**Kick-off: aileron and flap servo with its wing mount**

Builders of model aircraft want a small position servo that lies inside the wing, in a mount bonded to the skin, and works an aileron or flap by a pushrod. We will sell servo and mount as one set, 50,000 a year.

**Fit**
- Mount: 55 x 55 mm at most in plan, and 15 mm from the bonded skin to the underside of the hatch.
- The horn may pass through the hatch, up to 30 mm above the skin.
- The wing's hatch is held to the mount by two screws, 37 mm apart. They need 2 mm pilot holes, 6 mm deep.
- With the hatch off, the servo must come out without tools. It must also fit existing rails with M2 screws 35 mm apart.
- One set serves left and right wings, so the lead must be able to leave on either side.
- The output takes the horns of our range: 20-tooth spline, 4.9 mm over the tips, 4.4 mm at the roots, M2 screw.

**Performance at 6 V**
- 0.3 N m stalled.
- 0.6 kg held steadily at a pushrod hole 17.5 mm from the axis.
- ±60° of travel, and 60° in 0.16 s without load.
- The motor may draw 4.2 W stalled.

**Mass**
- Servo alone 17 g; the set 30 g at most.

**Electrical**
- The receiver gives 4.8 to 6 V, 1.5 A at most, and pulses of 0.9 to 2.1 ms at 50 Hz.
- Three-way JR plug, 2.54 mm pitch.

**Use**
- Closed wing, -20 to 50 °C, dust but no water.
- A stalled surface must not lift the servo out of its mount in flight.
- Owners turn the horn by hand with the power off. That must not damage anything inside.

Processes and suppliers are open.

---

**What the brief comes down to**

The steady load is 0.6 x 9.81 x 17.5 = 103 N mm. The stalled servo sees three times that and sizes the gears. Height is the tightest limit: 15 mm from skin to hatch.

**Fitting a servo under 15 mm**

1. **The servo lies on its broad side.** Upright, it would be 38.4 mm tall with its horn. Lying, it is 12 mm thick. The output shaft runs parallel to the skin and the horn stands up through the hatch.

2. **An open tray takes it, with catches instead of screws.** The tray is 46.5 x 47.5 x 13 mm. Screws through the tabs would run parallel to the floor, with the tray's far wall 18 mm in front of them and no room for a driver. So the tabs drop into slots in two side blocks, and a catch in each slot snaps into the open mouth of the tab's screw hole. The tab holes stay 35 mm apart for M2 screws on other rails. The servo stands 0.2 mm over the blocks, so the hatch bears on it too.

3. **Four keyhole notches** at the two near corners let the lead leave on either side.

**214 to 1 inside a 12 mm case**

4. **Motor.** A 10 x 8 x 15 mm brushed can motor fits the case. It gives 2.2 N mm stalled and 15,000 rpm free. At 90% a stage over four stages, 0.3 N m needs 300 / (2.2 x 0.656) = 208 to 1.

5. **Four stages.** Three stages would need about 5.7 to 1 each, or 8:46 teeth. At module 0.3, the finest hob used here, such a wheel is 14.1 mm across, wider than the case. Four stages of 8:31, 8:32, 9:31 and 8:32 give 213.6 with no wheel over 9.9 mm.

6. **Two gear axes, used in turn.** With each stage on its own axis, motor and output would lie 23.85 mm apart and the tray would grow to 58.5 mm, over the limit. Running the gears alternately on a gear pin and on the output's own axis brings this to 11.85 mm.

7. **Metal gears, harder toward the output.**

| Gear | Stalled torque, N mm | Wheel | Pinion |
|---|---|---|---|
| Motor | 2.2 | none | brass |
| First | 8 | brass | brass |
| Second | 28 | brass | 42CrMo4, 50 HRC |
| Third | 86 | 42CrMo4, 30 HRC | 42CrMo4, 50 HRC |
| Output | 308 | 42CrMo4, teeth 48 HRC | none |

   The last pinion pushes with 85.6 / 1.2 = 71 N on a face 3 mm wide. That is 71 / (3 x 0.3) = 79 MPa before the tooth-form factor multiplies it, so plastic teeth are out.

8. **Each wheel is pressed on its pinion's own teeth**, cut down to their pitch circle. This needs no key and no separate hub. These three wheels and the output gear are hollow from below, to 0.6 of their width. Solid, they would add 0.7 g to a servo that has none to spare. The rim left under the teeth is 0.81 mm, 1.2 times their height, so they keep their full strength.

**Keeping the gears' centres in moulded seats**

9. **Backlash is 0.08 mm in every mesh.** Every mesh has one gear on the gear pin, so the pin's seat is the datum. The seats of motor and bush lie in zones 0.095 mm across, and so does the pin's upper seat from the bearing's. A centre distance 0.048 mm short takes 2 x tan 20° x 0.048 = 0.035 mm and leaves 0.045 mm for runout and cold. Machined seats would be closer, but add an operation to every case.

10. **The case has three mouldings:** cover, middle case with a deck, and top case. Two halves split along the length would cut every bearing seat in two. The deck holds motor, pin and bush in one piece.

11. **Output support.** An MR85 ball bearing (5 x 8 x 2 mm) sits above the output gear. A 1.5 mm centre shaft, pressed into the gear, runs below in a bronze bush. Stalled at ±60°, the pushrod pulls 308 / (17.5 x cos 60°) = 35 N. With the tooth load, this puts about 51 N on the bush's mouth, 3.9 mm from the gear's grip: 51 x 3.9 / 0.331 = 600 MPa, which hardened bearing steel carries. The bearing sees up to 84 N, to be checked against the supplier's static rating.

**Knowing and limiting the angle**

12. **A potentiometer under the deck reads the output directly.** A flat on the centre shaft turns it, so play in the gears doesn't falsify the reading.

13. **Two limits.** The controller stops at ±60°, where the horn clears the tray's wall by about 0.8 mm at one end and by far more at the other. A steel peg in the output gear meets stops at ±90° and guards the 210° potentiometer when the horn is turned by hand.

14. **Board and wires.** One 0.8 mm board lies across the bottom beside the motor. The potentiometer's pins stand in it, two wires run to the motor, and none crosses a moving joint. The 1.8 A driver covers the motor's 0.7 A. A ridge on the cover squeezes the three-core lead by 0.25 mm and takes its pull.

**Making 50,000 a year**

- Top case, middle case, cover: PA6-GF30, injection moulded. The glass keeps the gear seats stiff. Moulds are corrected after the first shots until the centres hold.
- Tray: ASA, moulded, which takes adhesive better than nylon. The blocks are hollow from below to avoid thick sections. Three slides form the notches.
- Horn: PA6, moulded, with its spline socket 0.02 mm tight all round.
- Wheels and pinions: turned, reamed, hobbed. The two steel pinions are then hardened and their stubs ground.
- Output gear: metal injection moulded with teeth and spline. Tapping, reaming, hardening and journal grinding follow.
- Centre shaft and gear pin: 100Cr6 wire, cropped, hardened, ground.
- Bush: phosphor bronze, turned, knurled, reamed.
- Control board: FR4, two layers.
- Bought: motor, potentiometer, bearing, stop peg, four 1.4 x 22 case screws, M2 x 5 horn screw, lead and plug.

**Assembly, in the upturned top case**

1. Push in the bearing by its outer ring; stand the gear pin in its seat.
2. Press shaft and peg into the output gear, the flat toward the peg. Press the gear into the bearing with the inner ring backed by a sleeve.
3. Press the wheels on their pinions. The brass pinion closes under its wheel, so ream its bore through again. Grease and stack the third, second and first gears.
4. Press the bush into the deck and lower the middle case on.
5. Snap in the potentiometer, with rotor and output both at mid-travel.
6. Press on the motor pinion. Solder the motor's wires and the lead to the board outside the case.
7. Set the motor in adhesive and turn the train through before it sets. Lay in the board and solder the potentiometer's pins.
8. Store neutral and both ends in the controller. Close the cover with four screws.
9. Centre the output, fit the horn upright, and push the servo into the tray.

For service, the hatch comes off and a firm pull frees the servo. The four screws open its case.

**Check against the brief**

| Target | Verdict |
|---|---|
| 55 x 55 x 15 mm | met: 46.5 x 47.5 x 13.2 |
| Horn under 30 mm | met: 26.7 |
| Hatch screws, M2 tabs, spline | met: holes 2 mm, 6 deep, 37 apart; tab holes 2.2 mm, 35 apart; 20 teeth, 4.9 and 4.4 mm, M2 thread |
| Lead on either side | met: two open notches a side, 2 mm wide, for a lead 1.1 mm thick on edge |
| Servo 17 g | missed: about 17.4 g estimated without horn and lead, 18.7 g with the lead. The case walls must lose at least 0.4 g before release, or 1.7 g if the lead counts (the model still has them at their full weight), and a finished servo must be weighed; what they can spare is to be worked out against the stiffness of the gear seats |
| Set 30 g | not shown yet: servo 17.4, lead and plug 1.3, horn and its screw 0.8, tray 7.9, together 27.4 g by estimate; a finished set must be weighed |
| 0.3 N m stalled | 0.308 if each stage gives 90%; to be tested |
| 0.6 kg steadily | needs 103 N mm, a third of the stalled torque; to be tested, above all for heat |
| 60° in 0.16 s | 60 / 421 = 0.14 s at full speed; with starting and stopping, to be tested |
| ±60° | met by the mechanism; the controller's limits are to be tested |
| Motor 4.2 W | 6 V x 0.7 A = 4.2 W, with nothing left for scatter; the supplier must guarantee 0.7 A as the maximum |
| Supply and plug | plug met: three contacts at 2.54 mm. Stalled, the servo draws 0.7 + 0.01 = 0.71 A of 1.5 A; reversing at full speed can take nearly 2 x 0.7 = 1.4 A, so that peak must be measured and, if need be, limited in the firmware |
| Pulses of 0.9 to 2.1 ms | to be tested, once the controller has its firmware |
| Out without tools | to be tested |
| Stays in when stalled | open: at low friction a catch holds 12 N against a lift of 16 N; the catch must hold more, and the hatch's hold is to be worked out, then both tested |
| -20 to 50 °C, dust | to be tested; joints are lapped, not sealed |
| Turning by hand | stops provided; to be tested |

**Weak spots**

- The stalled pushrod pulls 17.6 N at 23.5 mm above the servo's lower face. Tipping on the body's rounded edge, about 33 mm from the far catch, this lifts with about 13 N. At ±60° the pull doubles to 35 N, 14.75 mm up, and lifts with about 16 N. A catch holds about 19 N by estimate, but only about 12 N at low friction. The hatch is the real safeguard in flight, but it isn't in the model. Before release the catch needs a stiffer arm or a flatter holding face (more than 45° from upright), still weak enough to pull free by hand.
- With the motor held, the horn is free by about 0.5 mm at the outer hole. That is the price of backlash that tolerates moulded seats.
- With seats, runout and play all at their widest, tooth overlap falls below one pair and such a servo runs rougher. That can't be released: seat zones, runout or play must be narrowed until one pair always bears.
- The horn meets the tray's wall about 2.6° beyond one end of its travel, so neutral and that end must both be set with care.

design.py (build123d, millimetres) builds the pieces and their assembly, and ends with product, the parts list, where each made piece names the folder of its shop programs. Its other words: bodies: what moves as one, the first standing still; joins: how the copies of a body hold; joints: a tree, each at 0 in the pose drawn; couples: gears, screws, belts and cables; cables: drawn only; order: each copy with the way it comes from, and how far; show: about six seconds of the product at work; part_of: the larger machine; yearly: how many are made in a year; spec: the ratings, loads, sizes and flows of such a product; drives: what moves each axis; tools: tool points with their payload; tolerances: datums, sizes and fits that matter, by piece. Part 1 of 2:

FILE: design.py
"""17 g metal-gear wing servo, lying in its tray.

The servo's pieces are built upright: z along the output shaft, x along the case.
Heights named *_Z count from the servo's base. SERVO lays the whole on its side in the tray.
"""
import math

from build123d import *


# ---- Gear train, 214 to 1 in all
MODULE = 0.3
BACKLASH = 0.08  # in a mesh: room for the scatter of the moulded seats, and for the gears' runout
STAGE_1 = (MODULE, 8, 31, BACKLASH)  # module, pinion's teeth, wheel's teeth, backlash
STAGE_2 = (MODULE, 8, 32, BACKLASH)
STAGE_3 = (MODULE, 9, 31, BACKLASH)  # nine teeth leave a rim round the centre shaft
STAGE_4 = (MODULE, 8, 32, BACKLASH)
RATIO = math.prod(stage[2] / stage[1] for stage in (STAGE_1, STAGE_2, STAGE_3, STAGE_4))
MOTOR_RPM, MOTOR_STALL, EFFICIENCY = 15000, 0.0022, 0.9 ** 4  # free; N m; four stages with their pivots
STALL = round(MOTOR_STALL * RATIO * EFFICIENCY, 3)  # N m at the output
PRESSURE_ANGLE = 20
SHIFT = 0.5  # plus on the pinions, minus on the wheels: the centre distances stay standard
PINION_ADDENDUM = 0.85  # in modules: topped, to keep a land on the tips
HOB_SINK = 0.03  # the pinions are hobbed so much deeper, which thins their teeth and clears the wheels' tips
OUTPUT_X = 4.6
PIN_X = OUTPUT_X - STAGE_4[0] * (STAGE_4[1] + STAGE_4[2]) / 2
MOTOR_X = PIN_X - STAGE_1[0] * (STAGE_1[1] + STAGE_1[2]) / 2

# ---- Case
CASE_L, CASE_W, CASE_R = 29.5, 12, 1.2
WALL, RIB, DRAFT = 1, 0.8, 0.5
SHUT_OFF = 3  # degrees, where the mould's halves slide shut on each other
EDGE_R, ROOT_R, CORNER_R = 0.4, 0.3, 0.5  # outside edges; inside corners at a floor, and between two walls
COVER_Z, DECK_Z, TOP_Z = 2.7, 18.2, 26  # the two seams and the roof
SLOPE_X, SLOPE_DROP = -8, 0.8  # the roof falls toward the motor end
HUMP_D, HUMP_Z = 10, 29.7
BOSS_D, BOSS_TOP_D, BOSS_Z = 12.8, 11.6, 31.6
TAB_Z, TAB_T, TAB_SPAN = 20.2, 1.8, 40.4
TAB_HOLE, TAB_PITCH, TAB_MOUTH = 2.2, 35, 1.3  # for M2 screws
FIT = 0.1  # a side, between mouldings
LIP_H, LIP_TAPER = 0.6, 10  # leads the top case on to the deck
GEAR_ROOM_D = MOTOR_ROOM_D = 10.4  # reliefs in the side walls
SCREW_D, SCREW_L, SCREW_HEAD_D, SCREW_HEAD_H = 1.4, 22, 2.7, 1.16  # pan-head screw for plastics
SCREW_PITCH_X, SCREW_PITCH_Y = 26.5, 9
SCREW_SEAT_Z, SCREW_NOTCH_R = 1.2, 1.45
SCREW_CLEAR, SCREW_PILOT, SCREW_PILOT_DEPTH, POST_R = 1.6, 1.2, 5.8, 1.7
SCREW_WAY_D = 1.5  # at the deck, widening by the draft toward the cover
CEILING_Z = DECK_Z - WALL  # the deck's underside

# ---- Gear stack, greased on teeth and pivots
FLOAT = 0.1  # end play of each gear
PIN_D, SHAFT_D = 1.2, 1.5  # the gear pin and the centre shaft
RUNNING_PLAY = 0.02  # a reamed bore on a ground pivot
PIN_BORE, SHAFT_BORE = PIN_D + RUNNING_PLAY, SHAFT_D + RUNNING_PLAY
FINE_PRESS = 0.015  # a ground pin in a reamed hole
LOCATING_PLAY = 0.02
DECK_ZONE = 0.095  # across: where the seats of bush and motor may lie, from the gear pin's seat in the deck
HUMP_ZONE = 0.095  # across: where the gear pin's seat in the top case may lie, from the bearing's seat
# Each wheel is pressed on its pinion's teeth, cut down to their pitch circle. Steel on steel is lighter, so that the pinion's bore keeps its play.
# The brass pinion gives under its wheel, so its bore is sized last.
WHEEL_1_PRESS, WHEEL_2_PRESS, WHEEL_3_PRESS = 0.04, 0.03, 0.02  # brass on brass, brass on hard steel, steel on hard steel
WHEEL_1_BORE = STAGE_2[0] * STAGE_2[1] - WHEEL_1_PRESS
WHEEL_2_BORE = STAGE_3[0] * STAGE_3[1] - WHEEL_2_PRESS
WHEEL_3_BORE = STAGE_4[0] * STAGE_4[1] - WHEEL_3_PRESS
WHEEL_1_Z, WHEEL_1_W = 19.1, 1
WHEEL_2_Z, WHEEL_2_W = 20.5, 1.2
WHEEL_3_Z, WHEEL_3_W = 22.1, 1.6
WHEEL_4_Z, WHEEL_4_W = 24, 3
PINION_1_L = WHEEL_3_Z - FLOAT - WHEEL_1_Z
PINION_2_L = WHEEL_4_Z - FLOAT - WHEEL_2_Z
PINION_3_L = 5.1
HOLLOW, HOLLOW_CORE_D, RIM = 0.6, 4.2, 1.2  # the wheels are hollow from below: depth in widths, the core left, the rim in tooth heights
BREAK, LEAD_IN = 0.1, 0.3  # chamfers on small turned pieces, and on what is pushed into a bore
PIN_Z, PIN_L, PIN_BOSS_D = 16.9, 12, 2.9
STOP_Z = WHEEL_3_Z + PINION_3_L + FLOAT  # underside of the upper pin boss and of the stops

# ---- Output gear
BEARING_BORE, BEARING_D, BEARING_W, BEARING_Z = 5, 8, 2, 29.1  # MR85 ball bearing
BEARING_INNER_D, BEARING_OUTER_BORE, BEARING_LIP_D = 5.9, 6.9, 7
JOURNAL_D, JOURNAL_NOSE_D = BEARING_BORE + 0.005, BEARING_BORE - 0.06  # k5, and its lead-in
BEARING_SEAT_D, BEARING_MOUTH_D = 8.1, 8.4
GRIP_RIBS, GRIP_D, GRIP_RIB_R, GRIP_TAPER = 8, 7.85, 0.3, 2.5  # crush ribs in the seat, on this circle at their roots
HUB_D, HUB_Z, SHOULDER_D = 7.6, 28.9, 5.8
PEG_D, PEG_L, PEG_Z, PEG_R = 1.5, 4, 27.8, 0.9  # ISO 2338 pin; PEG_R: its inner end
PEG_HOLE = PEG_D - FINE_PRESS
SPLINE_TEETH, SPLINE_D, SPLINE_ROOT_D = 20, 4.9, 4.4  # 20-tooth servo spline, with straight vee flanks
SPLINE_LAND = 0.12  # on the tips and in the roots
JOURNAL_TOP_Z, SPLINE_Z, OUTPUT_TOP_Z = 31.5, 31.8, 35.6
HORN_SCREW_D, HORN_SCREW_L, HORN_SCREW_HEAD_D, HORN_SCREW_HEAD_H = 2, 5, 4, 1.6  # ISO 7045 M2
TAP_DRILL, TAP_DEPTH, TAP_DRILL_DEPTH = 1.6, 4.8, 6.4

# ---- Centre shaft and its bush
SHAFT_L, SHAFT_SEAT_D, SHAFT_SEAT_L = 15.5, SHAFT_D - FINE_PRESS, 2.7  # it is pressed to the floor of its seat
SHAFT_Z = WHEEL_4_Z + SHAFT_SEAT_L - SHAFT_L
FLAT_ACROSS, FLAT_L = 1.2, 3.7
SHAFT_TIP_D, SHAFT_TIP_L = 0.7, 0.8  # a cone leads both the round and the flat into the potentiometer
BUSH_D, BUSH_L, BUSH_FLANGE_D, BUSH_FLANGE_T = 3, 3.1, 4, 0.4
NECK_D, NECK_Z = 2.2, WHEEL_2_Z - FLOAT  # passes the first wheel, to hold the shaft close under its load
BUSH_BOSS_D, BUSH_PRESS = 4.8, 0.03  # the bush is knurled and drawn plain

# ---- Motor and potentiometer
MOTOR_D, MOTOR_FLATS, MOTOR_L = 10, 8, 15
MOTOR_NOSE_D, MOTOR_NOSE_H, MOTOR_SHAFT_D, MOTOR_SHAFT_OUT = 4, 0.7, 1, 3.4
MOTOR_LUG_X, MOTOR_LUG_Y, MOTOR_LUG_H, SOLDER_LUG_T = 2.6, 1.7, 1, 0.3
MOTOR_PINION_L, MOTOR_PINION_BORE = 2, MOTOR_SHAFT_D - FINE_PRESS
MOTOR_RIB_L, MOTOR_REST_Y = 3, 3.5
POT_L, POT_W, POT_H, POT_Z, POT_FLOOR = 8, 9.6, 4.5, 10.4, 1
POT_ROTOR_D, POT_ROTOR_H, POT_COLLAR_D, POT_SLOT_W = 3.6, 3.2, 2.8, 0.5
ROTOR_GRIP = 0.04  # the rotor's D-hole is so much tight across the shaft's flat
POT_PIN_D, POT_PIN_L, POT_PIN_X, POT_PIN_PITCH = 0.5, 6.8, 2.8, 2.5
POT_RIB_PITCH, POT_RIB_GAP, POT_RIB_R, POT_RIB_H = 5.2, 9.3, 0.5, 9  # four crush ribs, this far apart at their roots
CLIP_W, CLIP_Y, CLIP_BARB, CLIP_BARB_W, CLIP_LAND, CLIP_NOSE = 2, 2.7, 0.4, 1.2, 0.3, 1.2
BARB_Z = POT_Z - FIT

# ---- Board and wires
BOARD_X0, BOARD_X1, BOARD_W, BOARD_T, BOARD_Z = -3, 13.5, 9.6, 0.8, 4.6
BOARD_NOTCH_X, BOARD_TONGUE_W = 11.5, 5.4  # clears the screw posts
REST_X, REST_Y = 10.2, 4  # two ribs end just over the board
REST_Z = BOARD_Z + BOARD_T + 2 * FIT
LUG_XS, LUG_L, END_LUG_L = (-1.6, 9.8), 1.6, 5  # the cover's lugs carry it
MOTOR_PAD_X, MOTOR_PAD_Y, LEAD_PAD_X = -1.5, 2.8, 12
POT_PAD_X, POT_PAD_HOLE = OUTPUT_X + POT_PIN_X, 0.8  # the potentiometer's pins stand in the board
CORE_D, WIRE_D = 1.1, 0.6  # a core of the lead; a motor wire
LOOP_X, LOOP_Y, LOOP_R = 4, 2.35, 1.9  # the turn of a motor wire's slack, under the board
LEAD_Z = BOARD_Z + BOARD_T + CORE_D / 2
LEAD_W, PINCH = 3 * CORE_D, 0.25  # a ridge squeezes the lead by so much
LEAD_SLOT_Z = LEAD_Z + CORE_D / 2
PLUG_L, PLUG_W, PLUG_T, PLUG_PITCH = 14, 7.9, 2.7, 2.54  # JR servo plug
PLUG_ENTRY = 2  # a core's way to its contact

# ---- Horn
HORN_Z, HORN_HUB_D, HORN_HUB_H, HORN_T = 32, 8.4, 4, 2.4
HORN_REACH, HORN_ROOT_W, HORN_TIP_W, HORN_TIP_R = 19.5, 7.8, 4.6, 1.8
HORN_HOLE, HORN_HOLE_R, HORN_HOLE_PITCH, HORN_HOLES = 1.2, 17.5, 2.5, 4
HORN_WEB, HORN_RECESS_D, HORN_SCREW_CLEAR, HORN_MOUTH_D, SPLINE_GRIP = 1.2, 4.6, 2.2, 5.2, 0.02

TRAY_X, TRAY_Y, TRAY_H, TRAY_R = 46.5, 47.5, 13, 5
TRAY_WALL, TRAY_CHAMFER, TRAY_CORNER_R = 1.8, 0.6, 0.6
HATCH_SQUEEZE = 0.2  # the servo stands so far over the blocks, for the wing's hatch to bear on
TRAY_FLOOR = TRAY_H + HATCH_SQUEEZE - CASE_W
BLOCK_GAP, BLOCK_Y0, BLOCK_Y1, BLOCK_R = CASE_L + 0.6, -10, 11.5, 2.5
BLOCK_WALL, SLOT_WALL = 1.4, 1  # the blocks are hollow from below
POCKET_Z = TRAY_H - BLOCK_WALL
SLOT_SPAN, SLOT_W = TAB_SPAN + 0.6, TAB_T + 0.4
SLOT_L = 6.5  # the slots run through the floor, which leaves room for the gate mark on the tab's edge
COVER_HOLE, COVER_HOLE_PITCH, COVER_HOLE_Y, COVER_HOLE_MOUTH = 2, 37, -1, 3
COVER_HOLE_DEPTH, COVER_BOSS_D = 6, 3.8
NOTCH_W, NOTCH_EYE, NOTCH_Z, NOTCH_X, NOTCH_Y = 2, 3, 7, 16.2, -15.5
BASE_Y = -18  # where the servo's base lies
SLOT_Y = BASE_Y + TAB_Z + TAB_T / 2
CRUSH, CRUSH_R, CRUSH_H, CRUSH_LEAD = 0.05, 0.5, 4, 1.5  # ribs in the slots, so much tight a side
CRUSH_X, CRUSH_END_Y = 15.7, 2.7  # those on a tab's faces, and that on its end
# A catch hangs in each slot's far wall and drops into the tab's mouth. It holds against the lift of the stalled servo;
# both its faces slope too gently to lock, so a firm pull takes the servo out
CATCH_X, CATCH_W, CATCH_SLIT, CATCH_BARB, CATCH_LAND = 19, 2.4, 0.8, 0.3, 0.2
CATCH_LEAD, CATCH_HOLD = 25, 45  # degrees from upright
AXIS_HEIGHT = TRAY_FLOOR + CASE_W / 2
SERVO = Location((0, BASE_Y, AXIS_HEIGHT), (-90, 0, 0))

ON_BASE = (Align.CENTER, Align.CENTER, Align.MIN)
HANGING = (Align.CENTER, Align.CENTER, Align.MAX)


def level(z):
    return Plane.XY.offset(z)


def underside(z):
    """A sketch plane that looks down; its y runs against the piece's."""
    return Plane((0, 0, z), x_dir=(1, 0, 0), z_dir=(0, 0, -1))


def lean(height):
    """What the draft takes off a wall of this height."""
    return height * math.tan(math.radians(DRAFT))


def slant(height):
    """How far a shut-off of this height leans."""
    return height * math.tan(math.radians(SHUT_OFF))


def drafted(outline, z0, z1, angle=DRAFT):
    """Each face of an outline, extruded from z0 up or down to z1, with its sides leaning in."""
    plane, solids = level(z0) if z1 > z0 else underside(z0), []
    for face in outline.faces():
        with BuildPart() as prism:
            extrude(level(z0) * face, amount=abs(z1 - z0), dir=plane.z_dir)
            draft(prism.faces() - prism.faces().filter_by(Plane.XY), plane, angle)
        solids.append(prism.part)
    return solids


def screw_places():
    return GridLocations(SCREW_PITCH_X, SCREW_PITCH_Y, 2, 2)


def pinion_d(stage):
    module, teeth = stage[:2]
    return module * (teeth + 2 * (PINION_ADDENDUM + SHIFT))


def wheel_d(stage):
    module, _, teeth = stage[:3]
    return module * (teeth + 2 * (1 - SHIFT))


def stub_d(stage):
    module, teeth = stage[:2]
    return module * teeth


def pinion_teeth(stage):
    """Their number, their shift as hobbed, and no further thinning."""
    return stage[1], SHIFT - HOB_SINK / stage[0], 0


def wheel_teeth(stage):
    """Their number, shift and thinning: the wheel gives all the backlash that the pinion doesn't."""
    return stage[2], -SHIFT, stage[3] - 2 * HOB_SINK * math.tan(math.radians(PRESSURE_ANGLE))


def tooth_outline(stage, teeth, shift, thinning, tip_d):
    """Involute teeth, the first on +x."""
    module, pressure = stage[0], math.radians(PRESSURE_ANGLE)
    pitch_r = module * teeth / 2
    base_r = pitch_r * math.cos(pressure)
    root_r, tip_r = pitch_r - (1.25 - shift) * module, tip_d / 2
    thickness = module * (math.pi / 2 + 2 * shift * math.tan(pressure)) - thinning

    def flank(r, middle, side):
        roll = math.acos(base_r / max(r, base_r))
        half = thickness / (2 * pitch_r) + math.tan(pressure) - pressure - math.tan(roll) + roll
        return r * math.cos(middle + side * half), r * math.sin(middle + side * half)

    step, radii = 2 * math.pi / teeth, (base_r, (base_r + tip_r) / 2, tip_r)
    with BuildSketch() as outline:
        with BuildLine():
            for middle in (k * step for k in range(teeth)):
                for side in (-1, 1):
                    Line(flank(root_r, middle, side), flank(base_r, middle, side))
                    ThreePointArc(*[flank(r, middle, side) for r in radii])
                RadiusArc(flank(tip_r, middle, -1), flank(tip_r, middle, 1), -tip_r)
                RadiusArc(flank(root_r, middle, 1), flank(root_r, middle + step, -1), -root_r)
        make_face()
    return outline.sketch


def spline_outline(grip=0):
    """The spline's section, a tooth on +x, smaller by grip all round."""
    tip_r, root_r = SPLINE_D / 2 - grip, SPLINE_ROOT_D / 2 - grip
    step, half = 360 / SPLINE_TEETH, SPLINE_LAND / 2
    tooth = ((tip_r, -half, 0), (tip_r, half, 0), (root_r, -half, step / 2), (root_r, half, step / 2))
    with BuildSketch() as outline:
        Polygon(*[Vector(r, y).rotate(Axis.Z, k * step + turn) for k in range(SPLINE_TEETH) for r, y, turn in tooth], align=None)
    return outline.sketch


def pot_pin_places():
    return GridLocations(0, POT_PIN_PITCH, 1, 3)


def post_outline(radius):
    """The four screw posts, ending half way into the walls."""
    with BuildSketch() as outline:
        with screw_places():
            Circle(radius)
        RectangleRounded(CASE_L - WALL, CASE_W - WALL, CASE_R - WALL / 2, mode=Mode.INTERSECT)
    return outline.sketch


def seat(d, depth):
    """A bore with a lead-in, sunk from the current places."""
    return CounterSinkHole(d / 2, d / 2 + LEAD_IN * math.tan(math.radians(30)), depth, 60)


def tray_room():
    """The room between the tray's walls and its two side blocks, with the slots for the tabs."""
    with BuildPart() as room:
        with BuildSketch(mode=Mode.PRIVATE) as outline:
            RectangleRounded(TRAY_X - 2 * TRAY_WALL, TRAY_Y - 2 * TRAY_WALL, TRAY_R - TRAY_WALL)
            with Locations((0, (BLOCK_Y0 + BLOCK_Y1) / 2)):
                with GridLocations(TRAY_X, 0, 2, 1):
                    RectangleRounded(TRAY_X - BLOCK_GAP, BLOCK_Y1 - BLOCK_Y0, BLOCK_R, mode=Mode.SUBTRACT)
            at_blocks = outline.vertices().filter_by_position(Axis.Y, BLOCK_Y0 - FIT, BLOCK_Y1 + FIT)
            fillet([v for v in at_blocks if abs(v.X) > TRAY_X / 2 - TRAY_WALL - FIT], TRAY_CORNER_R)
        add(drafted(outline.sketch, TRAY_H, TRAY_FLOOR))
        fillet(room.edges().group_by(Axis.Z)[0], EDGE_R)
        with BuildSketch(mode=Mode.PRIVATE) as slots:
            with Locations((0, SLOT_Y)):
                with GridLocations(SLOT_SPAN - SLOT_L, 0, 2, 1):
                    RectangleRounded(SLOT_L, SLOT_W, ROOT_R)
        add(drafted(slots.sketch, TRAY_H, 0))
    return room.part


def block_pockets():
    """The hollows under the blocks, one at each side of a slot; the boss for a hatch screw hangs in the near one"""
    x0, x1 = BLOCK_GAP / 2 + BLOCK_WALL, TRAY_X / 2 - TRAY_WALL
    spans = ((BLOCK_Y0 + BLOCK_WALL, SLOT_Y - SLOT_W / 2 - SLOT_WALL), (SLOT_Y + SLOT_W / 2 + SLOT_WALL, BLOCK_Y1 - BLOCK_WALL))
    boss_z = TRAY_H - COVER_HOLE_DEPTH - BLOCK_WALL
    with BuildPart() as pockets:
        for z0, z1 in ((0, boss_z), (boss_z, POCKET_Z)):
            grow = lean(POCKET_Z - z0)
            with BuildSketch(mode=Mode.PRIVATE) as outline:
                for y0, y1 in spans:
                    with Locations(((x0 + x1) / 2, (y0 + y1) / 2)):
                        Rectangle(x1 - x0 + 2 * grow, y1 - y0 + 2 * grow)
                if z0 == boss_z:
                    with Locations(((COVER_HOLE_PITCH + COVER_BOSS_D) / 2 - grow, COVER_HOLE_Y - COVER_BOSS_D / 2 + grow)):
                        Rectangle(2 * COVER_BOSS_D, COVER_BOSS_D + SLOT_WALL, align=(Align.MAX, Align.MIN), mode=Mode.SUBTRACT)
                fillet(outline.vertices(), CORNER_R + grow)
            add(drafted(outline.sketch, z0, z1))
        fillet(pockets.edges().group_by(Axis.Z)[-1], EDGE_R)
        mirror(about=Plane.YZ)
    return pockets.part


def catch_barb():
    """The barb's outline as (y, z): from the foot of the arm over its tip to the top of its lead-in."""
    hold, lead = (1 / math.tan(math.radians(angle)) for angle in (CATCH_HOLD, CATCH_LEAD))
    wall_y, tip_y = SLOT_Y + SLOT_W / 2, SLOT_Y + TAB_T / 2 - CATCH_BARB
    tip_z = AXIS_HEIGHT - TAB_MOUTH / 2 + FIT + CATCH_BARB * hold
    return [(wall_y, tip_z - (wall_y - tip_y) * hold), (tip_y, tip_z), (tip_y, tip_z + CATCH_LAND),
            (wall_y, tip_z + CATCH_LAND + (wall_y - tip_y) * lead)]


def catch_ways():
    """What is open from below round each catch: the room under its barb, and a slit at each side of its arm"""
    back_y = SLOT_Y + SLOT_W / 2 + SLOT_WALL + CORNER_R
    (tip_y, tip_z), slit_y = catch_barb()[1], SLOT_Y + SLOT_W / 2 - FIT
    openings = [(CATCH_X, CATCH_W, tip_y, tip_z)]
    openings += [(CATCH_X + side * (CATCH_W + CATCH_SLIT) / 2, CATCH_SLIT, slit_y, POCKET_Z) for side in (-1, 1)]
    with BuildPart() as ways:
        for x, width, y, z in openings:
            with BuildSketch(mode=Mode.PRIVATE) as outline:
                with Locations(*[(side * x, (y + back_y) / 2) for side in (-1, 1)]):
                    Rectangle(width + 2 * slant(z), back_y - y + 2 * slant(z))
            add(drafted(outline.sketch, 0, z, SHUT_OFF))
    return ways.part


def notch_planes():
    """The lead leaves by one of four keyhole notches, two at each near corner. Each plane lies in its wall and looks out."""
    near = [Plane((side * NOTCH_X, (TRAY_WALL - TRAY_Y) / 2, NOTCH_Z), (1, 0, 0), (0, -1, 0)) for side in (-1, 1)]
    return near + [Plane((side * (TRAY_X - TRAY_WALL) / 2, NOTCH_Y, NOTCH_Z), (0, side, 0), (side, 0, 0)) for side in (-1, 1)]


def notch_outline():
    with BuildSketch() as outline:
        Circle(NOTCH_EYE / 2)
        Rectangle(NOTCH_W, TRAY_H - NOTCH_Z, align=(Align.CENTER, Align.MIN))
    return outline.sketch


def make_tray():
    room, pockets, ways, notch, barb = tray_room(), block_pockets(), catch_ways(), notch_outline(), catch_barb()
    (wall_y, foot_z), (_, tip_z), _, (_, lead_z) = barb
    with BuildPart() as tray:
        with BuildSketch(mode=Mode.PRIVATE) as rim:
            RectangleRounded(TRAY_X, TRAY_Y, TRAY_R)
        add(drafted(rim.sketch, TRAY_H, 0))
        chamfer(tray.edges().group_by(Axis.Z)[0], TRAY_CHAMFER)
        add([room, pockets, ways], mode=Mode.SUBTRACT)
        # The catches' barbs
        back_y = wall_y + SLOT_WALL - lean(POCKET_Z - tip_z)
        with BuildSketch(Plane.YZ.offset(-CATCH_X), Plane.YZ.offset(CATCH_X)):
            Polygon(*barb[::-1], (back_y - ROOT_R, foot_z), (back_y, tip_z), (back_y - ROOT_R, lead_z), align=None)
        extrude(amount=CATCH_W / 2 - slant(POCKET_Z - foot_z) - FIT, both=True)
        # Low in each slot, three crush ribs with pointed tops take the play off the tab's end and both its faces
        rib_places = [(side * (TAB_SPAN / 2 + CRUSH_R - CRUSH), CRUSH_END_Y) for side in (-1, 1)]
        rib_places += [(side * CRUSH_X, SLOT_Y + face * (TAB_T / 2 + CRUSH_R - CRUSH)) for side in (-1, 1) for face in (-1, 1)]
        with Locations(*rib_places):
            Cylinder(CRUSH_R, CRUSH_H, align=ON_BASE)
            with Locations((0, 0, CRUSH_H)):
                Cone(CRUSH_R, BREAK, CRUSH_LEAD, align=ON_BASE)
        with Locations((0, COVER_HOLE_Y, TRAY_H)):
            with GridLocations(COVER_HOLE_PITCH, 0, 2, 1):
                CounterSinkHole(COVER_HOLE / 2, COVER_HOLE_MOUTH / 2, COVER_HOLE_DEPTH, 120)
        for plane in notch_planes():
            extrude(plane * notch, amount=TRAY_WALL, both=True, mode=Mode.SUBTRACT)
    return tray.part


def make_bottom_cover():
    lug_x, lug_y = (size / 2 - WALL - FIT - RIB / 2 for size in (CASE_L, CASE_W))
    lead_floor = LEAD_Z - CORE_D / 2
    with BuildPart() as cover:
        with BuildSketch():
            RectangleRounded(CASE_L, CASE_W, CASE_R)
        extrude(amount=COVER_Z)
        fillet(cover.edges().group_by(Axis.Z)[0], EDGE_R)
        with BuildSketch(level(WALL)) as hollow:
            Rectangle(CASE_L - 2 * WALL, CASE_W - 2 * WALL)
            with Locations((MOTOR_X, 0)):
                Circle(MOTOR_ROOM_D / 2)
            with screw_places():
                Circle(SCREW_NOTCH_R + RIB, mode=Mode.SUBTRACT)
            fillet(hollow.vertices(), EDGE_R)
        extrude(amount=COVER_Z, mode=Mode.SUBTRACT)
        fillet(cover.edges().filter_by_position(Axis.Z, WALL, WALL), ROOT_R)
        # Open corners take the screw heads.
        with BuildSketch():
            with GridLocations(SCREW_PITCH_X + 2 * SCREW_NOTCH_R, SCREW_PITCH_Y + 2 * SCREW_NOTCH_R, 2, 2):
                RectangleRounded(4 * SCREW_NOTCH_R, 4 * SCREW_NOTCH_R, SCREW_NOTCH_R)
        extrude(amount=SCREW_SEAT_Z, mode=Mode.SUBTRACT)
        with Locations((0, 0, COVER_Z)):
            with screw_places():
                Hole(SCREW_CLEAR / 2)
        # Lugs enter the middle case and carry the board
        for z0, z1, thickness, taper in ((WALL, COVER_Z, RIB + 4 * FIT, 0), (COVER_Z, BOARD_Z, RIB, DRAFT)):
            with BuildSketch(level(z0)):
                with Locations(*[(x, side * lug_y) for x in LUG_XS for side in (-1, 1)]):
                    Rectangle(LUG_L, thickness)
                with GridLocations(2 * lug_x, 0, 2, 1):
                    Rectangle(thickness, END_LUG_L)
            extrude(amount=z1 - z0, taper=taper)
        # A tongue closes the lead's slot, and its ridge grips the lead
        for thickness, z in ((WALL + 2 * FIT, BOARD_Z), (WALL, lead_floor)):
            with BuildSketch(Plane.YZ.offset(CASE_L / 2)):
                with Locations((0, COVER_Z)):
                    Trapezoid(LEAD_W + 2 * slant(LEAD_SLOT_Z - COVER_Z), z - COVER_Z, 90 - SHUT_OFF, align=(Align.CENTER, Align.MIN))
            extrude(amount=-thickness)
        with Locations(((CASE_L - WALL) / 2, 0, lead_floor)):
            Cylinder(PINCH, LEAD_W - FIT, rotation=(90, 0, 0))
        # Two ribs end just behind the motor, so that its nose can't leave the deck
        with Locations(*[(MOTOR_X, side * MOTOR_REST_Y, WALL) for side in (-1, 1)]):
            Box(MOTOR_FLATS / 2, RIB, CEILING_Z - MOTOR_L - 2 * FIT - WALL, align=ON_BASE)
    return cover.part


def clip_places():
    """The two clips' roots, at the potentiometer's ends; local +x looks away from it."""
    return [Location((OUTPUT_X + side * (POT_L / 2 + FIT), -side * CLIP_Y, 0), 90 - 90 * side) for side in (-1, 1)]


def clip_windows():
    """A window in the deck over each barb lets the mould form it; three sides lean, the fourth is the clip's face"""
    with BuildPart() as windows:
        for place in clip_places():
            for z in (BARB_Z, DECK_Z):
                with BuildSketch(Plane(place).offset(z)):
                    Rectangle(CLIP_BARB + FIT + slant(z - BARB_Z), CLIP_BARB_W + 2 * slant(z - BARB_Z), align=(Align.MAX, Align.CENTER))
            loft(ruled=True)
    return windows.part


def lead_slot():
    """The lead's way through the end wall, which the cover's tongue closes from below."""
    height = LEAD_SLOT_Z - COVER_Z
    with BuildPart() as slot:
        with BuildSketch(mode=Mode.PRIVATE) as outline:
            with Locations(((CASE_L - WALL) / 2, 0)):
                Rectangle(2 * WALL + 2 * slant(height), LEAD_W + 2 * FIT + 2 * slant(height))
        add(drafted(outline.sketch, COVER_Z, LEAD_SLOT_Z, SHUT_OFF))
    return slot.part


def middle_case_room():
    """The room under the deck, between the four screw posts, with all its corners round"""
    thinner = lean(CEILING_Z - COVER_Z)  # posts and ribs are sized at the deck
    with BuildPart() as room:
        with BuildSketch(mode=Mode.PRIVATE) as outline:
            Rectangle(CASE_L - 2 * WALL, CASE_W - 2 * WALL)
            with Locations((MOTOR_X, 0)):
                Circle(MOTOR_ROOM_D / 2)
            with screw_places():
                Circle(POST_R - thinner, mode=Mode.SUBTRACT)
            # The motor's flats lie between a partition and a rib; partition and two rests stop the board.
            with Locations((MOTOR_X + MOTOR_FLATS / 2 + FIT + thinner, 0)):
                Rectangle(WALL - thinner, CASE_W, align=(Align.MIN, Align.CENTER), mode=Mode.SUBTRACT)
            with Locations((MOTOR_X - MOTOR_FLATS / 2 - FIT - thinner, 0)):
                SlotOverall(MOTOR_RIB_L, WALL - thinner, align=(Align.MAX, Align.CENTER), mode=Mode.SUBTRACT)
            with Locations(*[(REST_X, side * (REST_Y + WALL)) for side in (-1, 1)]):
                SlotOverall(2 * WALL, RIB - 2 * thinner, rotation=90, mode=Mode.SUBTRACT)
            fillet([v for v in outline.vertices() if min(CASE_L / 2 - abs(v.X), CASE_W / 2 - abs(v.Y)) < WALL + FIT], CORNER_R)
        add(drafted(outline.sketch, COVER_Z, CEILING_Z))
        fillet(room.edges().group_by(Axis.Z)[-1], ROOT_R)
        # Partition, rib and rests end over the board.
        with BuildSketch(mode=Mode.PRIVATE) as board_room:
            Rectangle(CASE_L - 2 * WALL, CASE_W - 2 * WALL)
            with screw_places():
                Rectangle(2 * (POST_R + CORNER_R - FIT), 2 * (POST_R + CORNER_R - FIT), mode=Mode.SUBTRACT)
        add(drafted(board_room.sketch, COVER_Z, REST_Z))
    return room.part


def make_middle_case():
    room, windows, slot = middle_case_room(), clip_windows(), lead_slot()
    with BuildPart() as case:
        with BuildSketch(level(COVER_Z)):
            RectangleRounded(CASE_L, CASE_W, CASE_R)
        extrude(amount=DECK_Z - COVER_Z, taper=DRAFT)
        add([slot, room], mode=Mode.SUBTRACT)
        # Bosses for the gear pin and the bush; the potentiometer lies against the latter.
        with Locations((PIN_X, 0, PIN_Z - WALL)):
            Cylinder(PIN_BOSS_D / 2, WHEEL_1_Z - FLOAT - PIN_Z + WALL, align=ON_BASE)
        with Locations((OUTPUT_X, 0, POT_Z + POT_H)):
            Cylinder(BUSH_BOSS_D / 2, CEILING_Z - POT_Z - POT_H, align=ON_BASE)
        fillet(case.edges(Select.LAST).filter_by(GeomType.CIRCLE).filter_by_position(Axis.Z, CEILING_Z - FIT, CEILING_Z + FIT), CORNER_R)
        # Crush ribs keep the potentiometer from turning.
        with BuildSketch(underside(CEILING_Z)):
            with Locations((OUTPUT_X, 0)):
                with GridLocations(POT_RIB_PITCH, POT_RIB_GAP + 2 * POT_RIB_R, 2, 2):
                    Circle(POT_RIB_R)
        extrude(amount=POT_RIB_H, taper=2 * DRAFT)
        # A lip leads the top case on; the gear pin dowels the two.
        with BuildSketch(level(DECK_Z)):
            Rectangle(CASE_L - 2 * (WALL + FIT), CASE_W - 2 * (WALL + FIT))
            Rectangle(CASE_L - 2 * (WALL + FIT + RIB), CASE_W - 2 * (WALL + FIT + RIB), mode=Mode.SUBTRACT)
            with screw_places():
                Rectangle(2 * (POST_R + 2 * FIT), 2 * (POST_R + 2 * FIT), mode=Mode.SUBTRACT)
        extrude(amount=LIP_H, taper=LIP_TAPER)
        # Two clips hold the potentiometer.
        for place in clip_places():
            with BuildSketch(Plane(place * Plane.XZ.location)):
                Polygon((0, CEILING_Z), (0, BARB_Z - CLIP_NOSE), (RIB - BREAK, BARB_Z - CLIP_NOSE), (RIB, CEILING_Z), align=None)
            extrude(amount=CLIP_W / 2, both=True)
            with BuildSketch(Plane(place * Plane.XZ.location)):
                Polygon((0, BARB_Z), (-CLIP_BARB - FIT, BARB_Z), (-CLIP_BARB - FIT, BARB_Z - CLIP_LAND), (0, BARB_Z - CLIP_NOSE), align=None)
            extrude(amount=CLIP_BARB_W / 2, both=True)
        add(windows, mode=Mode.SUBTRACT)
        # Seats of motor nose, gear pin and bush, each with a lead-in
        with Locations(Location((MOTOR_X, 0, CEILING_Z), (180, 0, 0))):
            seat(MOTOR_NOSE_D + 2 * LOCATING_PLAY, WALL)
        with Locations((PIN_X, 0, WHEEL_1_Z - FLOAT)):
            seat(PIN_D + LOCATING_PLAY, WHEEL_1_Z - FLOAT - PIN_Z + 2 * FIT)
        with Locations((OUTPUT_X, 0, DECK_Z)):
            seat(BUSH_D - BUSH_PRESS, DECK_Z - POT_Z - POT_H)
        with Locations((0, 0, COVER_Z)):
            with screw_places():
                Cone(SCREW_WAY_D / 2 + lean(DECK_Z - COVER_Z), SCREW_WAY_D / 2, DECK_Z - COVER_Z, align=ON_BASE, mode=Mode.SUBTRACT)
    return case.part


def roof_wedge(z):
    """What the slope takes off a roof at height z, drawn in the XZ plane."""
    fall = SLOPE_DROP / (CASE_L / 2 + SLOPE_X)
    with BuildSketch(Plane.XZ) as wedge:
        Polygon((SLOPE_X + 1, z + fall), (-CASE_L, z + fall), (-CASE_L, z - fall * (CASE_L + SLOPE_X)), align=None)
    return wedge.sketch


def roof_rim(builder, z):
    """The edges round a roof, without the crease where its slope begins."""
    return [e for e in builder.edges() if e.bounding_box().min.Z > z - 2 * SLOPE_DROP and abs(e.center().X - SLOPE_X) > 0.1]


def top_case_room():
    """The gear room inside the top case"""
    with BuildPart() as room:
        with BuildSketch(level(DECK_Z)):
            Rectangle(CASE_L - 2 * WALL, CASE_W - 2 * WALL)
        extrude(amount=TOP_Z - WALL - DECK_Z, taper=DRAFT)
        extrude(roof_wedge(TOP_Z - WALL), amount=CASE_W, both=True, mode=Mode.SUBTRACT)
        fillet(roof_rim(room, TOP_Z - WALL), ROOT_R)
        extrude(underside(TOP_Z) * post_outline(POST_R), amount=TOP_Z - DECK_Z, taper=DRAFT, mode=Mode.SUBTRACT)
        for x, d, z0, z1 in ((PIN_X, GEAR_ROOM_D, DECK_Z, TOP_Z - WALL), (OUTPUT_X, GEAR_ROOM_D, DECK_Z, BEARING_Z),
                             (PIN_X, HUMP_D - 2 * WALL, TOP_Z - WALL, HUMP_Z - WALL)):
            with BuildSketch(level(z0)):
                with Locations((x, 0)):
                    Circle(d / 2)
            extrude(amount=z1 - z0, taper=DRAFT)
        # Seat for the MR85 bearing, under a lip
        with BuildSketch(Plane.XZ.shift_origin((OUTPUT_X, 0, 0))):
            Polygon((0, BEARING_Z), (BEARING_MOUTH_D / 2, BEARING_Z), (BEARING_SEAT_D / 2, BEARING_Z + LEAD_IN),
                    (BEARING_SEAT_D / 2, BEARING_Z + BEARING_W), (0, BEARING_Z + BEARING_W), align=None)
        revolve(axis=Axis((OUTPUT_X, 0, 0), (0, 0, 1)))
        # Half a ring hangs below the bearing seat: its ends stop the peg at 90 degrees each way.
        with BuildSketch(level(STOP_Z)):
            with Locations((OUTPUT_X, 0)):
                Circle(GEAR_ROOM_D / 2 + FIT)
                Circle(BEARING_SEAT_D / 2, mode=Mode.SUBTRACT)
            with Locations((OUTPUT_X - PEG_D / 2, 0)):
                Rectangle(CASE_W, CASE_W, align=(Align.MIN, Align.CENTER), mode=Mode.SUBTRACT)
            with Locations((PIN_X, 0)):
                Circle(PIN_BOSS_D / 2)
        extrude(amount=HUMP_Z - STOP_Z, mode=Mode.SUBTRACT)
        with Locations((OUTPUT_X, 0, STOP_Z)):
            Cone(BEARING_MOUTH_D / 2, BEARING_SEAT_D / 2, LEAD_IN, align=ON_BASE)
        with BuildSketch(underside(BEARING_Z + BEARING_W)):
            with Locations((OUTPUT_X, 0)):
                with PolarLocations(GRIP_D / 2 + GRIP_RIB_R, GRIP_RIBS, 180 / GRIP_RIBS):
                    Circle(GRIP_RIB_R)
        extrude(amount=BEARING_W - LEAD_IN - BREAK, taper=GRIP_TAPER, mode=Mode.SUBTRACT)
    return room.part


def make_top_case():
    flat_y = CASE_W / 2 - lean(BOSS_Z - TAB_Z)
    room = top_case_room()
    with BuildPart() as case:
        with BuildSketch(level(TAB_Z)):
            RectangleRounded(CASE_L, CASE_W, CASE_R)
        extrude(amount=TOP_Z - TAB_Z, taper=DRAFT)
        extrude(roof_wedge(TOP_Z), amount=CASE_W, both=True, mode=Mode.SUBTRACT)
        fillet(roof_rim(case, TOP_Z), EDGE_R)
        # Output boss, flattened where it would stand over the sides, and the hump over the gear pin
        with BuildSketch(Plane.XZ.shift_origin((OUTPUT_X, 0, 0))) as boss:
            Polygon((0, TOP_Z - WALL), (BOSS_D / 2, TOP_Z - WALL), (BOSS_D / 2 - lean(HUMP_Z - TOP_Z + WALL), HUMP_Z),
                    (BOSS_TOP_D / 2, BOSS_Z), (0, BOSS_Z), align=None)
            fillet(boss.vertices().group_by(Axis.Y)[-1].sort_by(Axis.X)[-1], EDGE_R)
        revolve(axis=Axis((OUTPUT_X, 0, 0), (0, 0, 1)))
        with BuildSketch(Plane.YZ):
            Polygon((-CASE_W / 2, TAB_Z), (CASE_W / 2, TAB_Z), (flat_y, BOSS_Z), (-flat_y, BOSS_Z), align=None)
        extrude(amount=CASE_L, both=True, mode=Mode.INTERSECT)
        with BuildSketch(Plane.XZ.shift_origin((PIN_X, 0, 0))) as hump:
            Polygon((0, TOP_Z), (HUMP_D / 2, TOP_Z), (HUMP_D / 2 - lean(HUMP_Z - TOP_Z), HUMP_Z), (0, HUMP_Z), align=None)
            fillet(hump.vertices().group_by(Axis.Y)[-1].sort_by(Axis.X)[-1], EDGE_R)
        revolve(axis=Axis((PIN_X, 0, 0), (0, 0, 1)))
        # Skirt and mounting tabs
        with BuildSketch(level(DECK_Z)):
            RectangleRounded(CASE_L, CASE_W, CASE_R)
        extrude(amount=TAB_Z - DECK_Z)
        with BuildSketch(level(TAB_Z)):
            RectangleRounded(TAB_SPAN, CASE_W, CASE_R / 2)
        extrude(amount=TAB_T, taper=DRAFT)
        with BuildSketch(level(TAB_Z)):
            with PolarLocations(TAB_PITCH / 2, 2):
                Circle(TAB_HOLE / 2)
                Rectangle(TAB_SPAN - TAB_PITCH, TAB_MOUTH, align=(Align.MIN, Align.CENTER))
        extrude(amount=TAB_T, mode=Mode.SUBTRACT)
        add(room, mode=Mode.SUBTRACT)
        # The output's way out, the gear pin's seat and the screws' pilots
        with Locations((OUTPUT_X, 0, BOSS_Z)):
            Hole(BEARING_LIP_D / 2, WALL)
        with Locations(underside(STOP_Z).location * Pos(PIN_X, 0)):
            seat(PIN_D, PIN_Z + PIN_L - STOP_Z)
        with Locations(underside(DECK_Z)):
            with screw_places():
                CounterSinkHole(SCREW_PILOT / 2, SCREW_CLEAR / 2, SCREW_PILOT_DEPTH, 40)
    return case.part


def make_horn():
    """The arm points along +x; z = 0 is the hub's mouth."""
    socket = OUTPUT_TOP_Z - HORN_Z
    with BuildPart() as horn:
        with BuildSketch(level(HORN_HUB_H)) as arm:
            Polygon((0, -HORN_ROOT_W / 2), (HORN_REACH, -HORN_TIP_W / 2), (HORN_REACH, HORN_TIP_W / 2), (0, HORN_ROOT_W / 2), align=None)
            fillet(arm.vertices().group_by(Axis.X)[-1], HORN_TIP_R)
            Circle(HORN_HUB_D / 2)
        extrude(amount=HORN_T)
        fillet(horn.edges().group_by(Axis.Z)[-1], EDGE_R)
        with BuildSketch(underside(HORN_HUB_H)):
            Circle(HORN_HUB_D / 2)
        extrude(amount=HORN_HUB_H, taper=2 * DRAFT)
        # Socket for the 20-tooth spline, a little tight so that it doesn't rock; its lead-in, and the screw's recess
        extrude(spline_outline(SPLINE_GRIP), amount=socket, mode=Mode.SUBTRACT)
        Cone(HORN_MOUTH_D / 2, HORN_MOUTH_D / 2 - 2 * LEAD_IN, 2 * LEAD_IN, align=ON_BASE, mode=Mode.SUBTRACT)
        with Locations((0, 0, HORN_HUB_H + HORN_T)):
            CounterBoreHole(HORN_SCREW_CLEAR / 2, HORN_RECESS_D / 2, HORN_HUB_H + HORN_T - socket - HORN_WEB)
            with Locations(*[(HORN_HOLE_R - k * HORN_HOLE_PITCH, 0) for k in range(HORN_HOLES)]):
                Hole(HORN_HOLE / 2)
    return horn.part


def wheel_hollow(stage, width):
    """The ring taken out of a wheel's underside, between its core and the rim that backs the teeth."""
    module, _, teeth = stage[:3]
    rim_r, core_r, depth = module * (teeth / 2 - 1.25 - SHIFT - 2.25 * RIM), HOLLOW_CORE_D / 2, HOLLOW * width
    with BuildPart() as hollow:
        with BuildSketch(Plane.XZ) as groove:
            Polygon((core_r, 0), (rim_r, 0), (rim_r - lean(depth), depth), (core_r + lean(depth), depth), align=None)
            fillet(groove.vertices().group_by(Axis.Y)[-1], ROOT_R)
        revolve(axis=Axis.Z)
    return hollow.part


def wheel(stage, width, bore):
    """It is pressed on the stub of the next stage's pinion."""
    hollow = wheel_hollow(stage, width)
    with BuildPart() as gear:
        extrude(tooth_outline(stage, *wheel_teeth(stage), wheel_d(stage)), amount=width)
        add(hollow, mode=Mode.SUBTRACT)
        with Locations((0, 0, width)):
            CounterSinkHole(bore / 2, bore / 2 + BREAK, counter_sink_angle=90)
    return gear.part


def pinion(stage, length, stub, bore):
    """The lower end is turned down, for the wheel of the stage before."""
    tip_r, stub_r = pinion_d(stage) / 2, stub_d(stage) / 2
    with BuildPart() as gear:
        with BuildSketch(Plane.XZ):
            Polygon((bore / 2, 0), (stub_r - BREAK / 2, 0), (stub_r, 2 * BREAK), (stub_r, stub), (tip_r, stub),
                    (tip_r, length - BREAK), (tip_r - BREAK, length), (bore / 2 + BREAK, length), (bore / 2, length - BREAK), align=None)
        revolve(axis=Axis.Z)
        extrude(tooth_outline(stage, *pinion_teeth(stage), pinion_d(stage) + 0.02), amount=length, mode=Mode.INTERSECT)
    return gear.part


def make_motor_pinion():
    with BuildPart() as gear:
        extrude(tooth_outline(STAGE_1, *pinion_teeth(STAGE_1), pinion_d(STAGE_1)), amount=MOTOR_PINION_L)
        with Locations(underside(0)):
            CounterSinkHole(MOTOR_PINION_BORE / 2, MOTOR_PINION_BORE / 2 + BREAK, counter_sink_angle=90)
    return gear.part


def make_first_wheel():
    return wheel(STAGE_1, WHEEL_1_W, WHEEL_1_BORE)


def make_second_wheel():
    return wheel(STAGE_2, WHEEL_2_W, WHEEL_2_BORE)


def make_third_wheel():
    return wheel(STAGE_3, WHEEL_3_W, WHEEL_3_BORE)


def make_first_pinion():
    return pinion(STAGE_2, PINION_1_L, WHEEL_1_W, PIN_BORE)


def make_second_pinion():
    return pinion(STAGE_3, PINION_2_L, WHEEL_2_W, SHAFT_BORE)


def make_third_pinion():
    return pinion(STAGE_4, PINION_3_L, WHEEL_3_W, PIN_BORE)


def output_body(journal_d):
    """The output gear above its teeth: hub, shoulder and journal for the MR85 bearing, and the spline."""
    hub, shoulder, journal, spline, top = (z - WHEEL_4_Z for z in (HUB_Z, BEARING_Z, JOURNAL_TOP_Z, SPLINE_Z, OUTPUT_TOP_Z))
    with BuildPart() as body:
        with BuildSketch(Plane.XZ):
            Polygon((0, spline), (SPLINE_D / 2 + BREAK, spline), (SPLINE_D / 2 + BREAK, top - LEAD_IN - BREAK),
                    (SPLINE_D / 2 - LEAD_IN, top), (0, top), align=None)
        revolve(axis=Axis.Z)
        extrude(spline_outline(), amount=top, mode=Mode.INTERSECT)
        with BuildSketch(Plane.XZ):
            Polygon((0, WHEEL_4_W), (HUB_D / 2, WHEEL_4_W), (HUB_D / 2, hub), (SHOULDER_D / 2, hub), (SHOULDER_D / 2, shoulder),
                    (journal_d / 2, shoulder), (journal_d / 2, journal - LEAD_IN), (JOURNAL_NOSE_D / 2, journal),
                    (JOURNAL_NOSE_D / 2, spline), (0, spline), align=None)
        revolve(axis=Axis.Z)
    return body.part


def make_output_gear():
    body, hollow = output_body(JOURNAL_D), wheel_hollow(STAGE_4, WHEEL_4_W)
    with BuildPart() as gear:
        extrude(tooth_outline(STAGE_4, *wheel_teeth(STAGE_4), wheel_d(STAGE_4)), amount=WHEEL_4_W)
        add(body)
        add(hollow, mode=Mode.SUBTRACT)
        with Locations(underside(0)):  # the centre shaft's seat, on which the journal is sized
            CounterSinkHole(SHAFT_SEAT_D / 2, SHAFT_D / 2 + 2 * BREAK, SHAFT_SEAT_L, 90)
        with Locations((0, 0, SHAFT_SEAT_L)):
            Cone(SHAFT_SEAT_D / 2 - BREAK, 0, SHAFT_D / 4, align=ON_BASE, mode=Mode.SUBTRACT)  # the drill's point
        with Locations((0, 0, OUTPUT_TOP_Z - WHEEL_4_Z)):
            Hole(HORN_SCREW_D / 2, TAP_DEPTH)
            Hole(TAP_DRILL / 2, TAP_DRILL_DEPTH)
        with Locations(Location((PEG_R, 0, PEG_Z - WHEEL_4_Z), (0, 90, 0))):
            Cylinder(PEG_HOLE / 2, PEG_L, align=ON_BASE, mode=Mode.SUBTRACT)
            Cone(0, PEG_HOLE / 2 - BREAK, PEG_D / 4, align=HANGING, mode=Mode.SUBTRACT)  # the drill's point
    return gear.part

def make_centre_shaft():
    with BuildPart() as shaft:
        with BuildSketch(Plane.XZ):
            Polygon((0, 0), (SHAFT_TIP_D / 2, 0), (SHAFT_D / 2, SHAFT_TIP_L), (SHAFT_D / 2, SHAFT_L - BREAK),
                    (SHAFT_D / 2 - BREAK, SHAFT_L), (0, SHAFT_L), align=None)
        revolve(axis=Axis.Z)
        with Locations((FLAT_ACROSS - SHAFT_D / 2, 0, 0)):
            Box(SHAFT_D, SHAFT_D, FLAT_L, align=(Align.MIN, Align.CENTER, Align.MIN), mode=Mode.SUBTRACT)
    return shaft.part


def make_gear_pin():
    with BuildPart() as pin:
        Cylinder(PIN_D / 2, PIN_L, align=ON_BASE)
        chamfer(pin.edges().filter_by(GeomType.CIRCLE), BREAK)
    return pin.part


def make_lower_bush():
    with BuildPart() as bush:
        Cylinder(BUSH_D / 2, BUSH_L, align=ON_BASE)
        chamfer(bush.edges().group_by(Axis.Z)[0], 2 * BREAK)
        with Locations((0, 0, BUSH_L)):
            Cylinder(BUSH_FLANGE_D / 2, BUSH_FLANGE_T, align=ON_BASE)
            Cylinder(NECK_D / 2, NECK_Z - DECK_Z, align=ON_BASE)  # the second gear stands on it
        with Locations((0, 0, BUSH_L + NECK_Z - DECK_Z)):
            CounterSinkHole(SHAFT_BORE / 2, SHAFT_BORE / 2 + BREAK, counter_sink_angle=90)
    return bush.part


def make_control_board():
    with BuildPart() as board:
        with BuildSketch() as outline:
            with Locations((BOARD_X0, 0)):
                Rectangle(BOARD_NOTCH_X - BOARD_X0, BOARD_W, align=(Align.MIN, Align.CENTER))
                Rectangle(BOARD_X1 - BOARD_X0, BOARD_TONGUE_W, align=(Align.MIN, Align.CENTER))
            fillet([v for v in outline.vertices() if abs(v.X - BOARD_NOTCH_X) < 0.1 and abs(v.Y) < BOARD_W / 2 - 0.1], 1)
            fillet([v for v in outline.vertices() if abs(v.X - BOARD_NOTCH_X) < 0.1 and abs(v.Y) > BOARD_W / 2 - 0.1], CORNER_R)
        extrude(amount=BOARD_T)
        with Locations((POT_PAD_X, 0, BOARD_T)):
            with pot_pin_places():
                Hole(POT_PAD_HOLE / 2)
    return board.part


# ---- Bought parts
def make_motor_can():
    """z = 0 is the front face."""
    with BuildPart() as can:
        with BuildSketch(level(-MOTOR_L)):
            Circle(MOTOR_D / 2)
            Rectangle(MOTOR_FLATS, MOTOR_D + 1, mode=Mode.INTERSECT)
        extrude(amount=MOTOR_L)
        fillet(can.edges().group_by(Axis.Z)[-1], EDGE_R)
        Cylinder(MOTOR_NOSE_D / 2, MOTOR_NOSE_H, align=ON_BASE)
        with Locations((0, 0, -MOTOR_L)):
            Cylinder(1.5, 0.6, align=HANGING)  # rear bearing
            with Locations(*[(MOTOR_LUG_X, side * MOTOR_LUG_Y) for side in (-1, 1)]):
                Box(SOLDER_LUG_T, 1, MOTOR_LUG_H, align=HANGING)  # solder lugs
        with Locations((0, 0, MOTOR_NOSE_H)):
            Hole(MOTOR_SHAFT_D / 2 + 0.02, MOTOR_L)
    return can.part


def make_motor_shaft():
    with BuildPart() as shaft:
        with Locations((0, 0, MOTOR_SHAFT_OUT)):
            Cylinder(MOTOR_SHAFT_D / 2, MOTOR_SHAFT_OUT + MOTOR_L - 1, align=HANGING)
        chamfer(shaft.edges().group_by(Axis.Z)[-1], BREAK)
    return shaft.part


def make_potentiometer():
    with BuildPart() as pot:
        Box(POT_L, POT_W, POT_H, align=ON_BASE)
        fillet(pot.edges().filter_by(Axis.Z), 0.6)
        with Locations((0, 0, POT_H)):
            CounterBoreHole(POT_COLLAR_D / 2 + 0.03, POT_ROTOR_D / 2 + 0.03, POT_H - POT_FLOOR)
        with Locations((POT_PIN_X, 0)):
            with pot_pin_places():
                Cylinder(POT_PIN_D / 2, POT_PIN_L, align=HANGING)
        chamfer(pot.edges().group_by(Axis.Z)[0], 2 * BREAK)  # pointed pins
    return pot.part


def make_potentiometer_rotor():
    """Its D-hole runs through, and a slot in its collar sets it to the shaft's flat from behind."""
    with BuildPart() as rotor:
        Cylinder(POT_COLLAR_D / 2, POT_FLOOR + FIT, align=ON_BASE)
        with Locations((0, 0, POT_FLOOR + FIT)):
            Cylinder(POT_ROTOR_D / 2, POT_ROTOR_H, align=ON_BASE)
        Box(POT_SLOT_W, POT_ROTOR_D, POT_SLOT_W, align=ON_BASE, mode=Mode.SUBTRACT)
        with BuildSketch():
            Circle(SHAFT_D / 2)
            with Locations((FLAT_ACROSS - ROTOR_GRIP - SHAFT_D / 2, 0)):
                Rectangle(SHAFT_D, 2 * SHAFT_D, align=(Align.MIN, Align.CENTER), mode=Mode.SUBTRACT)
        extrude(amount=POT_H, mode=Mode.SUBTRACT)
        with Locations((0, 0, POT_FLOOR + FIT + POT_ROTOR_H)):
            Cone(SHAFT_TIP_D / 2, SHAFT_D / 2 + 2 * BREAK, SHAFT_TIP_L, align=HANGING, mode=Mode.SUBTRACT)  # lead-in
    return rotor.part


def make_bearing_inner():
    with BuildPart() as ring:
        Cylinder(BEARING_INNER_D / 2, BEARING_W, align=ON_BASE)
        Hole(BEARING_BORE / 2)
    return ring.part


def make_bearing_outer():
    with BuildPart() as ring:
        Cylinder(BEARING_D / 2, BEARING_W, align=ON_BASE)
        chamfer(ring.edges().filter_by(GeomType.CIRCLE), BREAK)
        Hole(BEARING_OUTER_BORE / 2)
        with Locations((0, 0, BEARING_W / 2)):
            Cylinder(BEARING_OUTER_BORE / 2, BEARING_W - 0.4)  # balls and cage
        Hole(BEARING_INNER_D / 2 + 0.03)
    return ring.part


def make_stop_peg():
    with BuildPart() as peg:
        Cylinder(PEG_D / 2, PEG_L, align=ON_BASE)
        chamfer(peg.edges().filter_by(GeomType.CIRCLE), BREAK)
    return peg.part


def pan_screw(d, length, head_d, head_h, tip_d, tip_l):
    with BuildPart() as screw:
        with BuildSketch(Plane.XZ) as profile:
            Polygon((0, -length), (tip_d / 2, -length), (d / 2, tip_l - length), (d / 2, 0), (head_d / 2, 0), (head_d / 2, head_h), (0, head_h), align=None)
            fillet(profile.vertices().group_by(Axis.Y)[-1].sort_by(Axis.X)[-1], head_h / 2)
        revolve(axis=Axis.Z)
        with BuildSketch(underside(head_h)):  # cross recess
            Rectangle(0.6 * head_d, 0.16 * head_d)
            Rectangle(0.16 * head_d, 0.6 * head_d)
        extrude(amount=0.6 * head_h, mode=Mode.SUBTRACT)
    return screw.part


def make_case_screw():
    return pan_screw(SCREW_D, SCREW_L, SCREW_HEAD_D, SCREW_HEAD_H, 0.3, 1.1)


def make_horn_screw():
    return pan_screw(HORN_SCREW_D, HORN_SCREW_L, HORN_SCREW_HEAD_D, HORN_SCREW_HEAD_H, 1.5, 0.25)


def make_plug():
    """The lead enters at x = 0; two bevelled edges key it in the receiver."""
    with BuildPart() as plug:
        Box(PLUG_L, PLUG_W, PLUG_T, align=(Align.MIN, Align.CENTER, Align.MIN))
        chamfer(plug.edges().filter_by(Axis.X).group_by(Axis.Z)[-1], 0.6)
        with Locations((0, 0, PLUG_T / 2)):
            with GridLocations(0, PLUG_PITCH, 1, 3):
                Box(2 * PLUG_ENTRY, 1.7, 1.7, mode=Mode.SUBTRACT)  # wire entries
                with Locations((PLUG_L, 0)):
                    Box(12, 0.9, 0.9, mode=Mode.SUBTRACT)  # sockets
                with Locations((PLUG_L / 2, 0, PLUG_T / 2)):
                    Box(3, 1.4, 0.8, mode=Mode.SUBTRACT)  # latch windows
    return plug.part


def in_servo(x, y, z, turn=(0, 0, 0)):
    return SERVO * Location((x, y, z), turn)


def point(x, y, z):
    """A point of the upright servo, in the product's frame."""
    return list(in_servo(x, y, z).position)


def half_pitch(teeth):
    """Turns a gear so that a gap faces its mate's tooth."""
    return 0, 0, 180 / teeth


# The lead's middle core after it leaves the case: x, y, z, heading, slope, and twist from on edge (90) to flat (0)
LEAD_WAY = [
    ((CASE_L - WALL) / 2, BASE_Y + LEAD_Z, AXIS_HEIGHT, 0, 0, 90),
    (16.9, -13.1, AXIS_HEIGHT, -45, 0, 90),
    (18, -15.7, AXIS_HEIGHT, -90, 0, 90),
    (17.2, -19, 7.3, -113, 2, 90),
    (NOTCH_X + 0.1, -23, 7.4, -88, 0, 90),
    (17.8, -27.5, 6.6, -60, -15, 60),
    (21.5, -33, 5, -55, -12, 35),
    (27, -40.5, 3.2, -54, -10, 20),
    (32, -47.5, 1.8, -53, -8, 10),
    (37, -52, 1.1, -28, -4, 5),
    (45, -55, 0.7, -22, 0, 0),
    (55, -60.5, 0.7, -38, 0, 0),
    (58, -72, 0.7, -115, 0, 0),
    (46, -79, 0.7, -180, 0, 0),
    (20, -79, 0.7, -180, 0, 0),
]
PLUG_AT = (10, -79, 0)


def lead_core(k, finish):
    """k: 1 for the core that lies on top at the case, -1 for the lowest."""
    through = [["frame", point(LEAD_PAD_X, -k * CORE_D, LEAD_Z), [1, 0, 0]]]
    for x, y, z, *angles in LEAD_WAY:
        heading, slope, twist = map(math.radians, angles)
        along = Vector(math.cos(heading) * math.cos(slope), math.sin(heading) * math.cos(slope), math.sin(slope))
        left = Vector(-math.sin(heading), math.cos(heading), 0)
        across = left * math.cos(twist) + along.cross(left) * math.sin(twist)
        through.append(["frame", list(Vector(x, y, z) + across * (k * CORE_D)), list(along)])
    through.append(["frame", [PLUG_AT[0] - PLUG_ENTRY, PLUG_AT[1] - k * PLUG_PITCH, PLUG_T / 2], [-1, 0, 0]])
    return {"d": CORE_D, "finish": finish, "through": through}


def motor_wire(side, finish):
    """From its lug along the cover's floor, round a loop and up into the board: long enough to solder with the board outside."""
    lug_z = CEILING_Z - MOTOR_L - MOTOR_LUG_H / 2
    way = [((MOTOR_X + MOTOR_LUG_X + SOLDER_LUG_T / 2, MOTOR_LUG_Y, lug_z), (1, 0, 0)),
           ((0, LOOP_Y - LOOP_R, lug_z), (1, 0, 0)),
           ((LOOP_X, LOOP_Y - LOOP_R, lug_z), (1, 0, 0)),
           ((LOOP_X + LOOP_R, LOOP_Y, lug_z), (0, 1, 0)),
           ((LOOP_X, LOOP_Y + LOOP_R, lug_z), (-1, 0, 0)),
           ((MOTOR_PAD_X + LOOP_R, MOTOR_PAD_Y + WIRE_D, BOARD_Z - LOOP_R - WIRE_D), (-3, -1, 1)),
           ((MOTOR_PAD_X, MOTOR_PAD_Y, BOARD_Z), (0, 0, 1))]
    return {"d": WIRE_D, "finish": finish,
            "through": [["frame", point(x, side * y, z), list(Vector(u, w, -side * v).normalized())] for (x, y, z), (u, v, w) in way]}
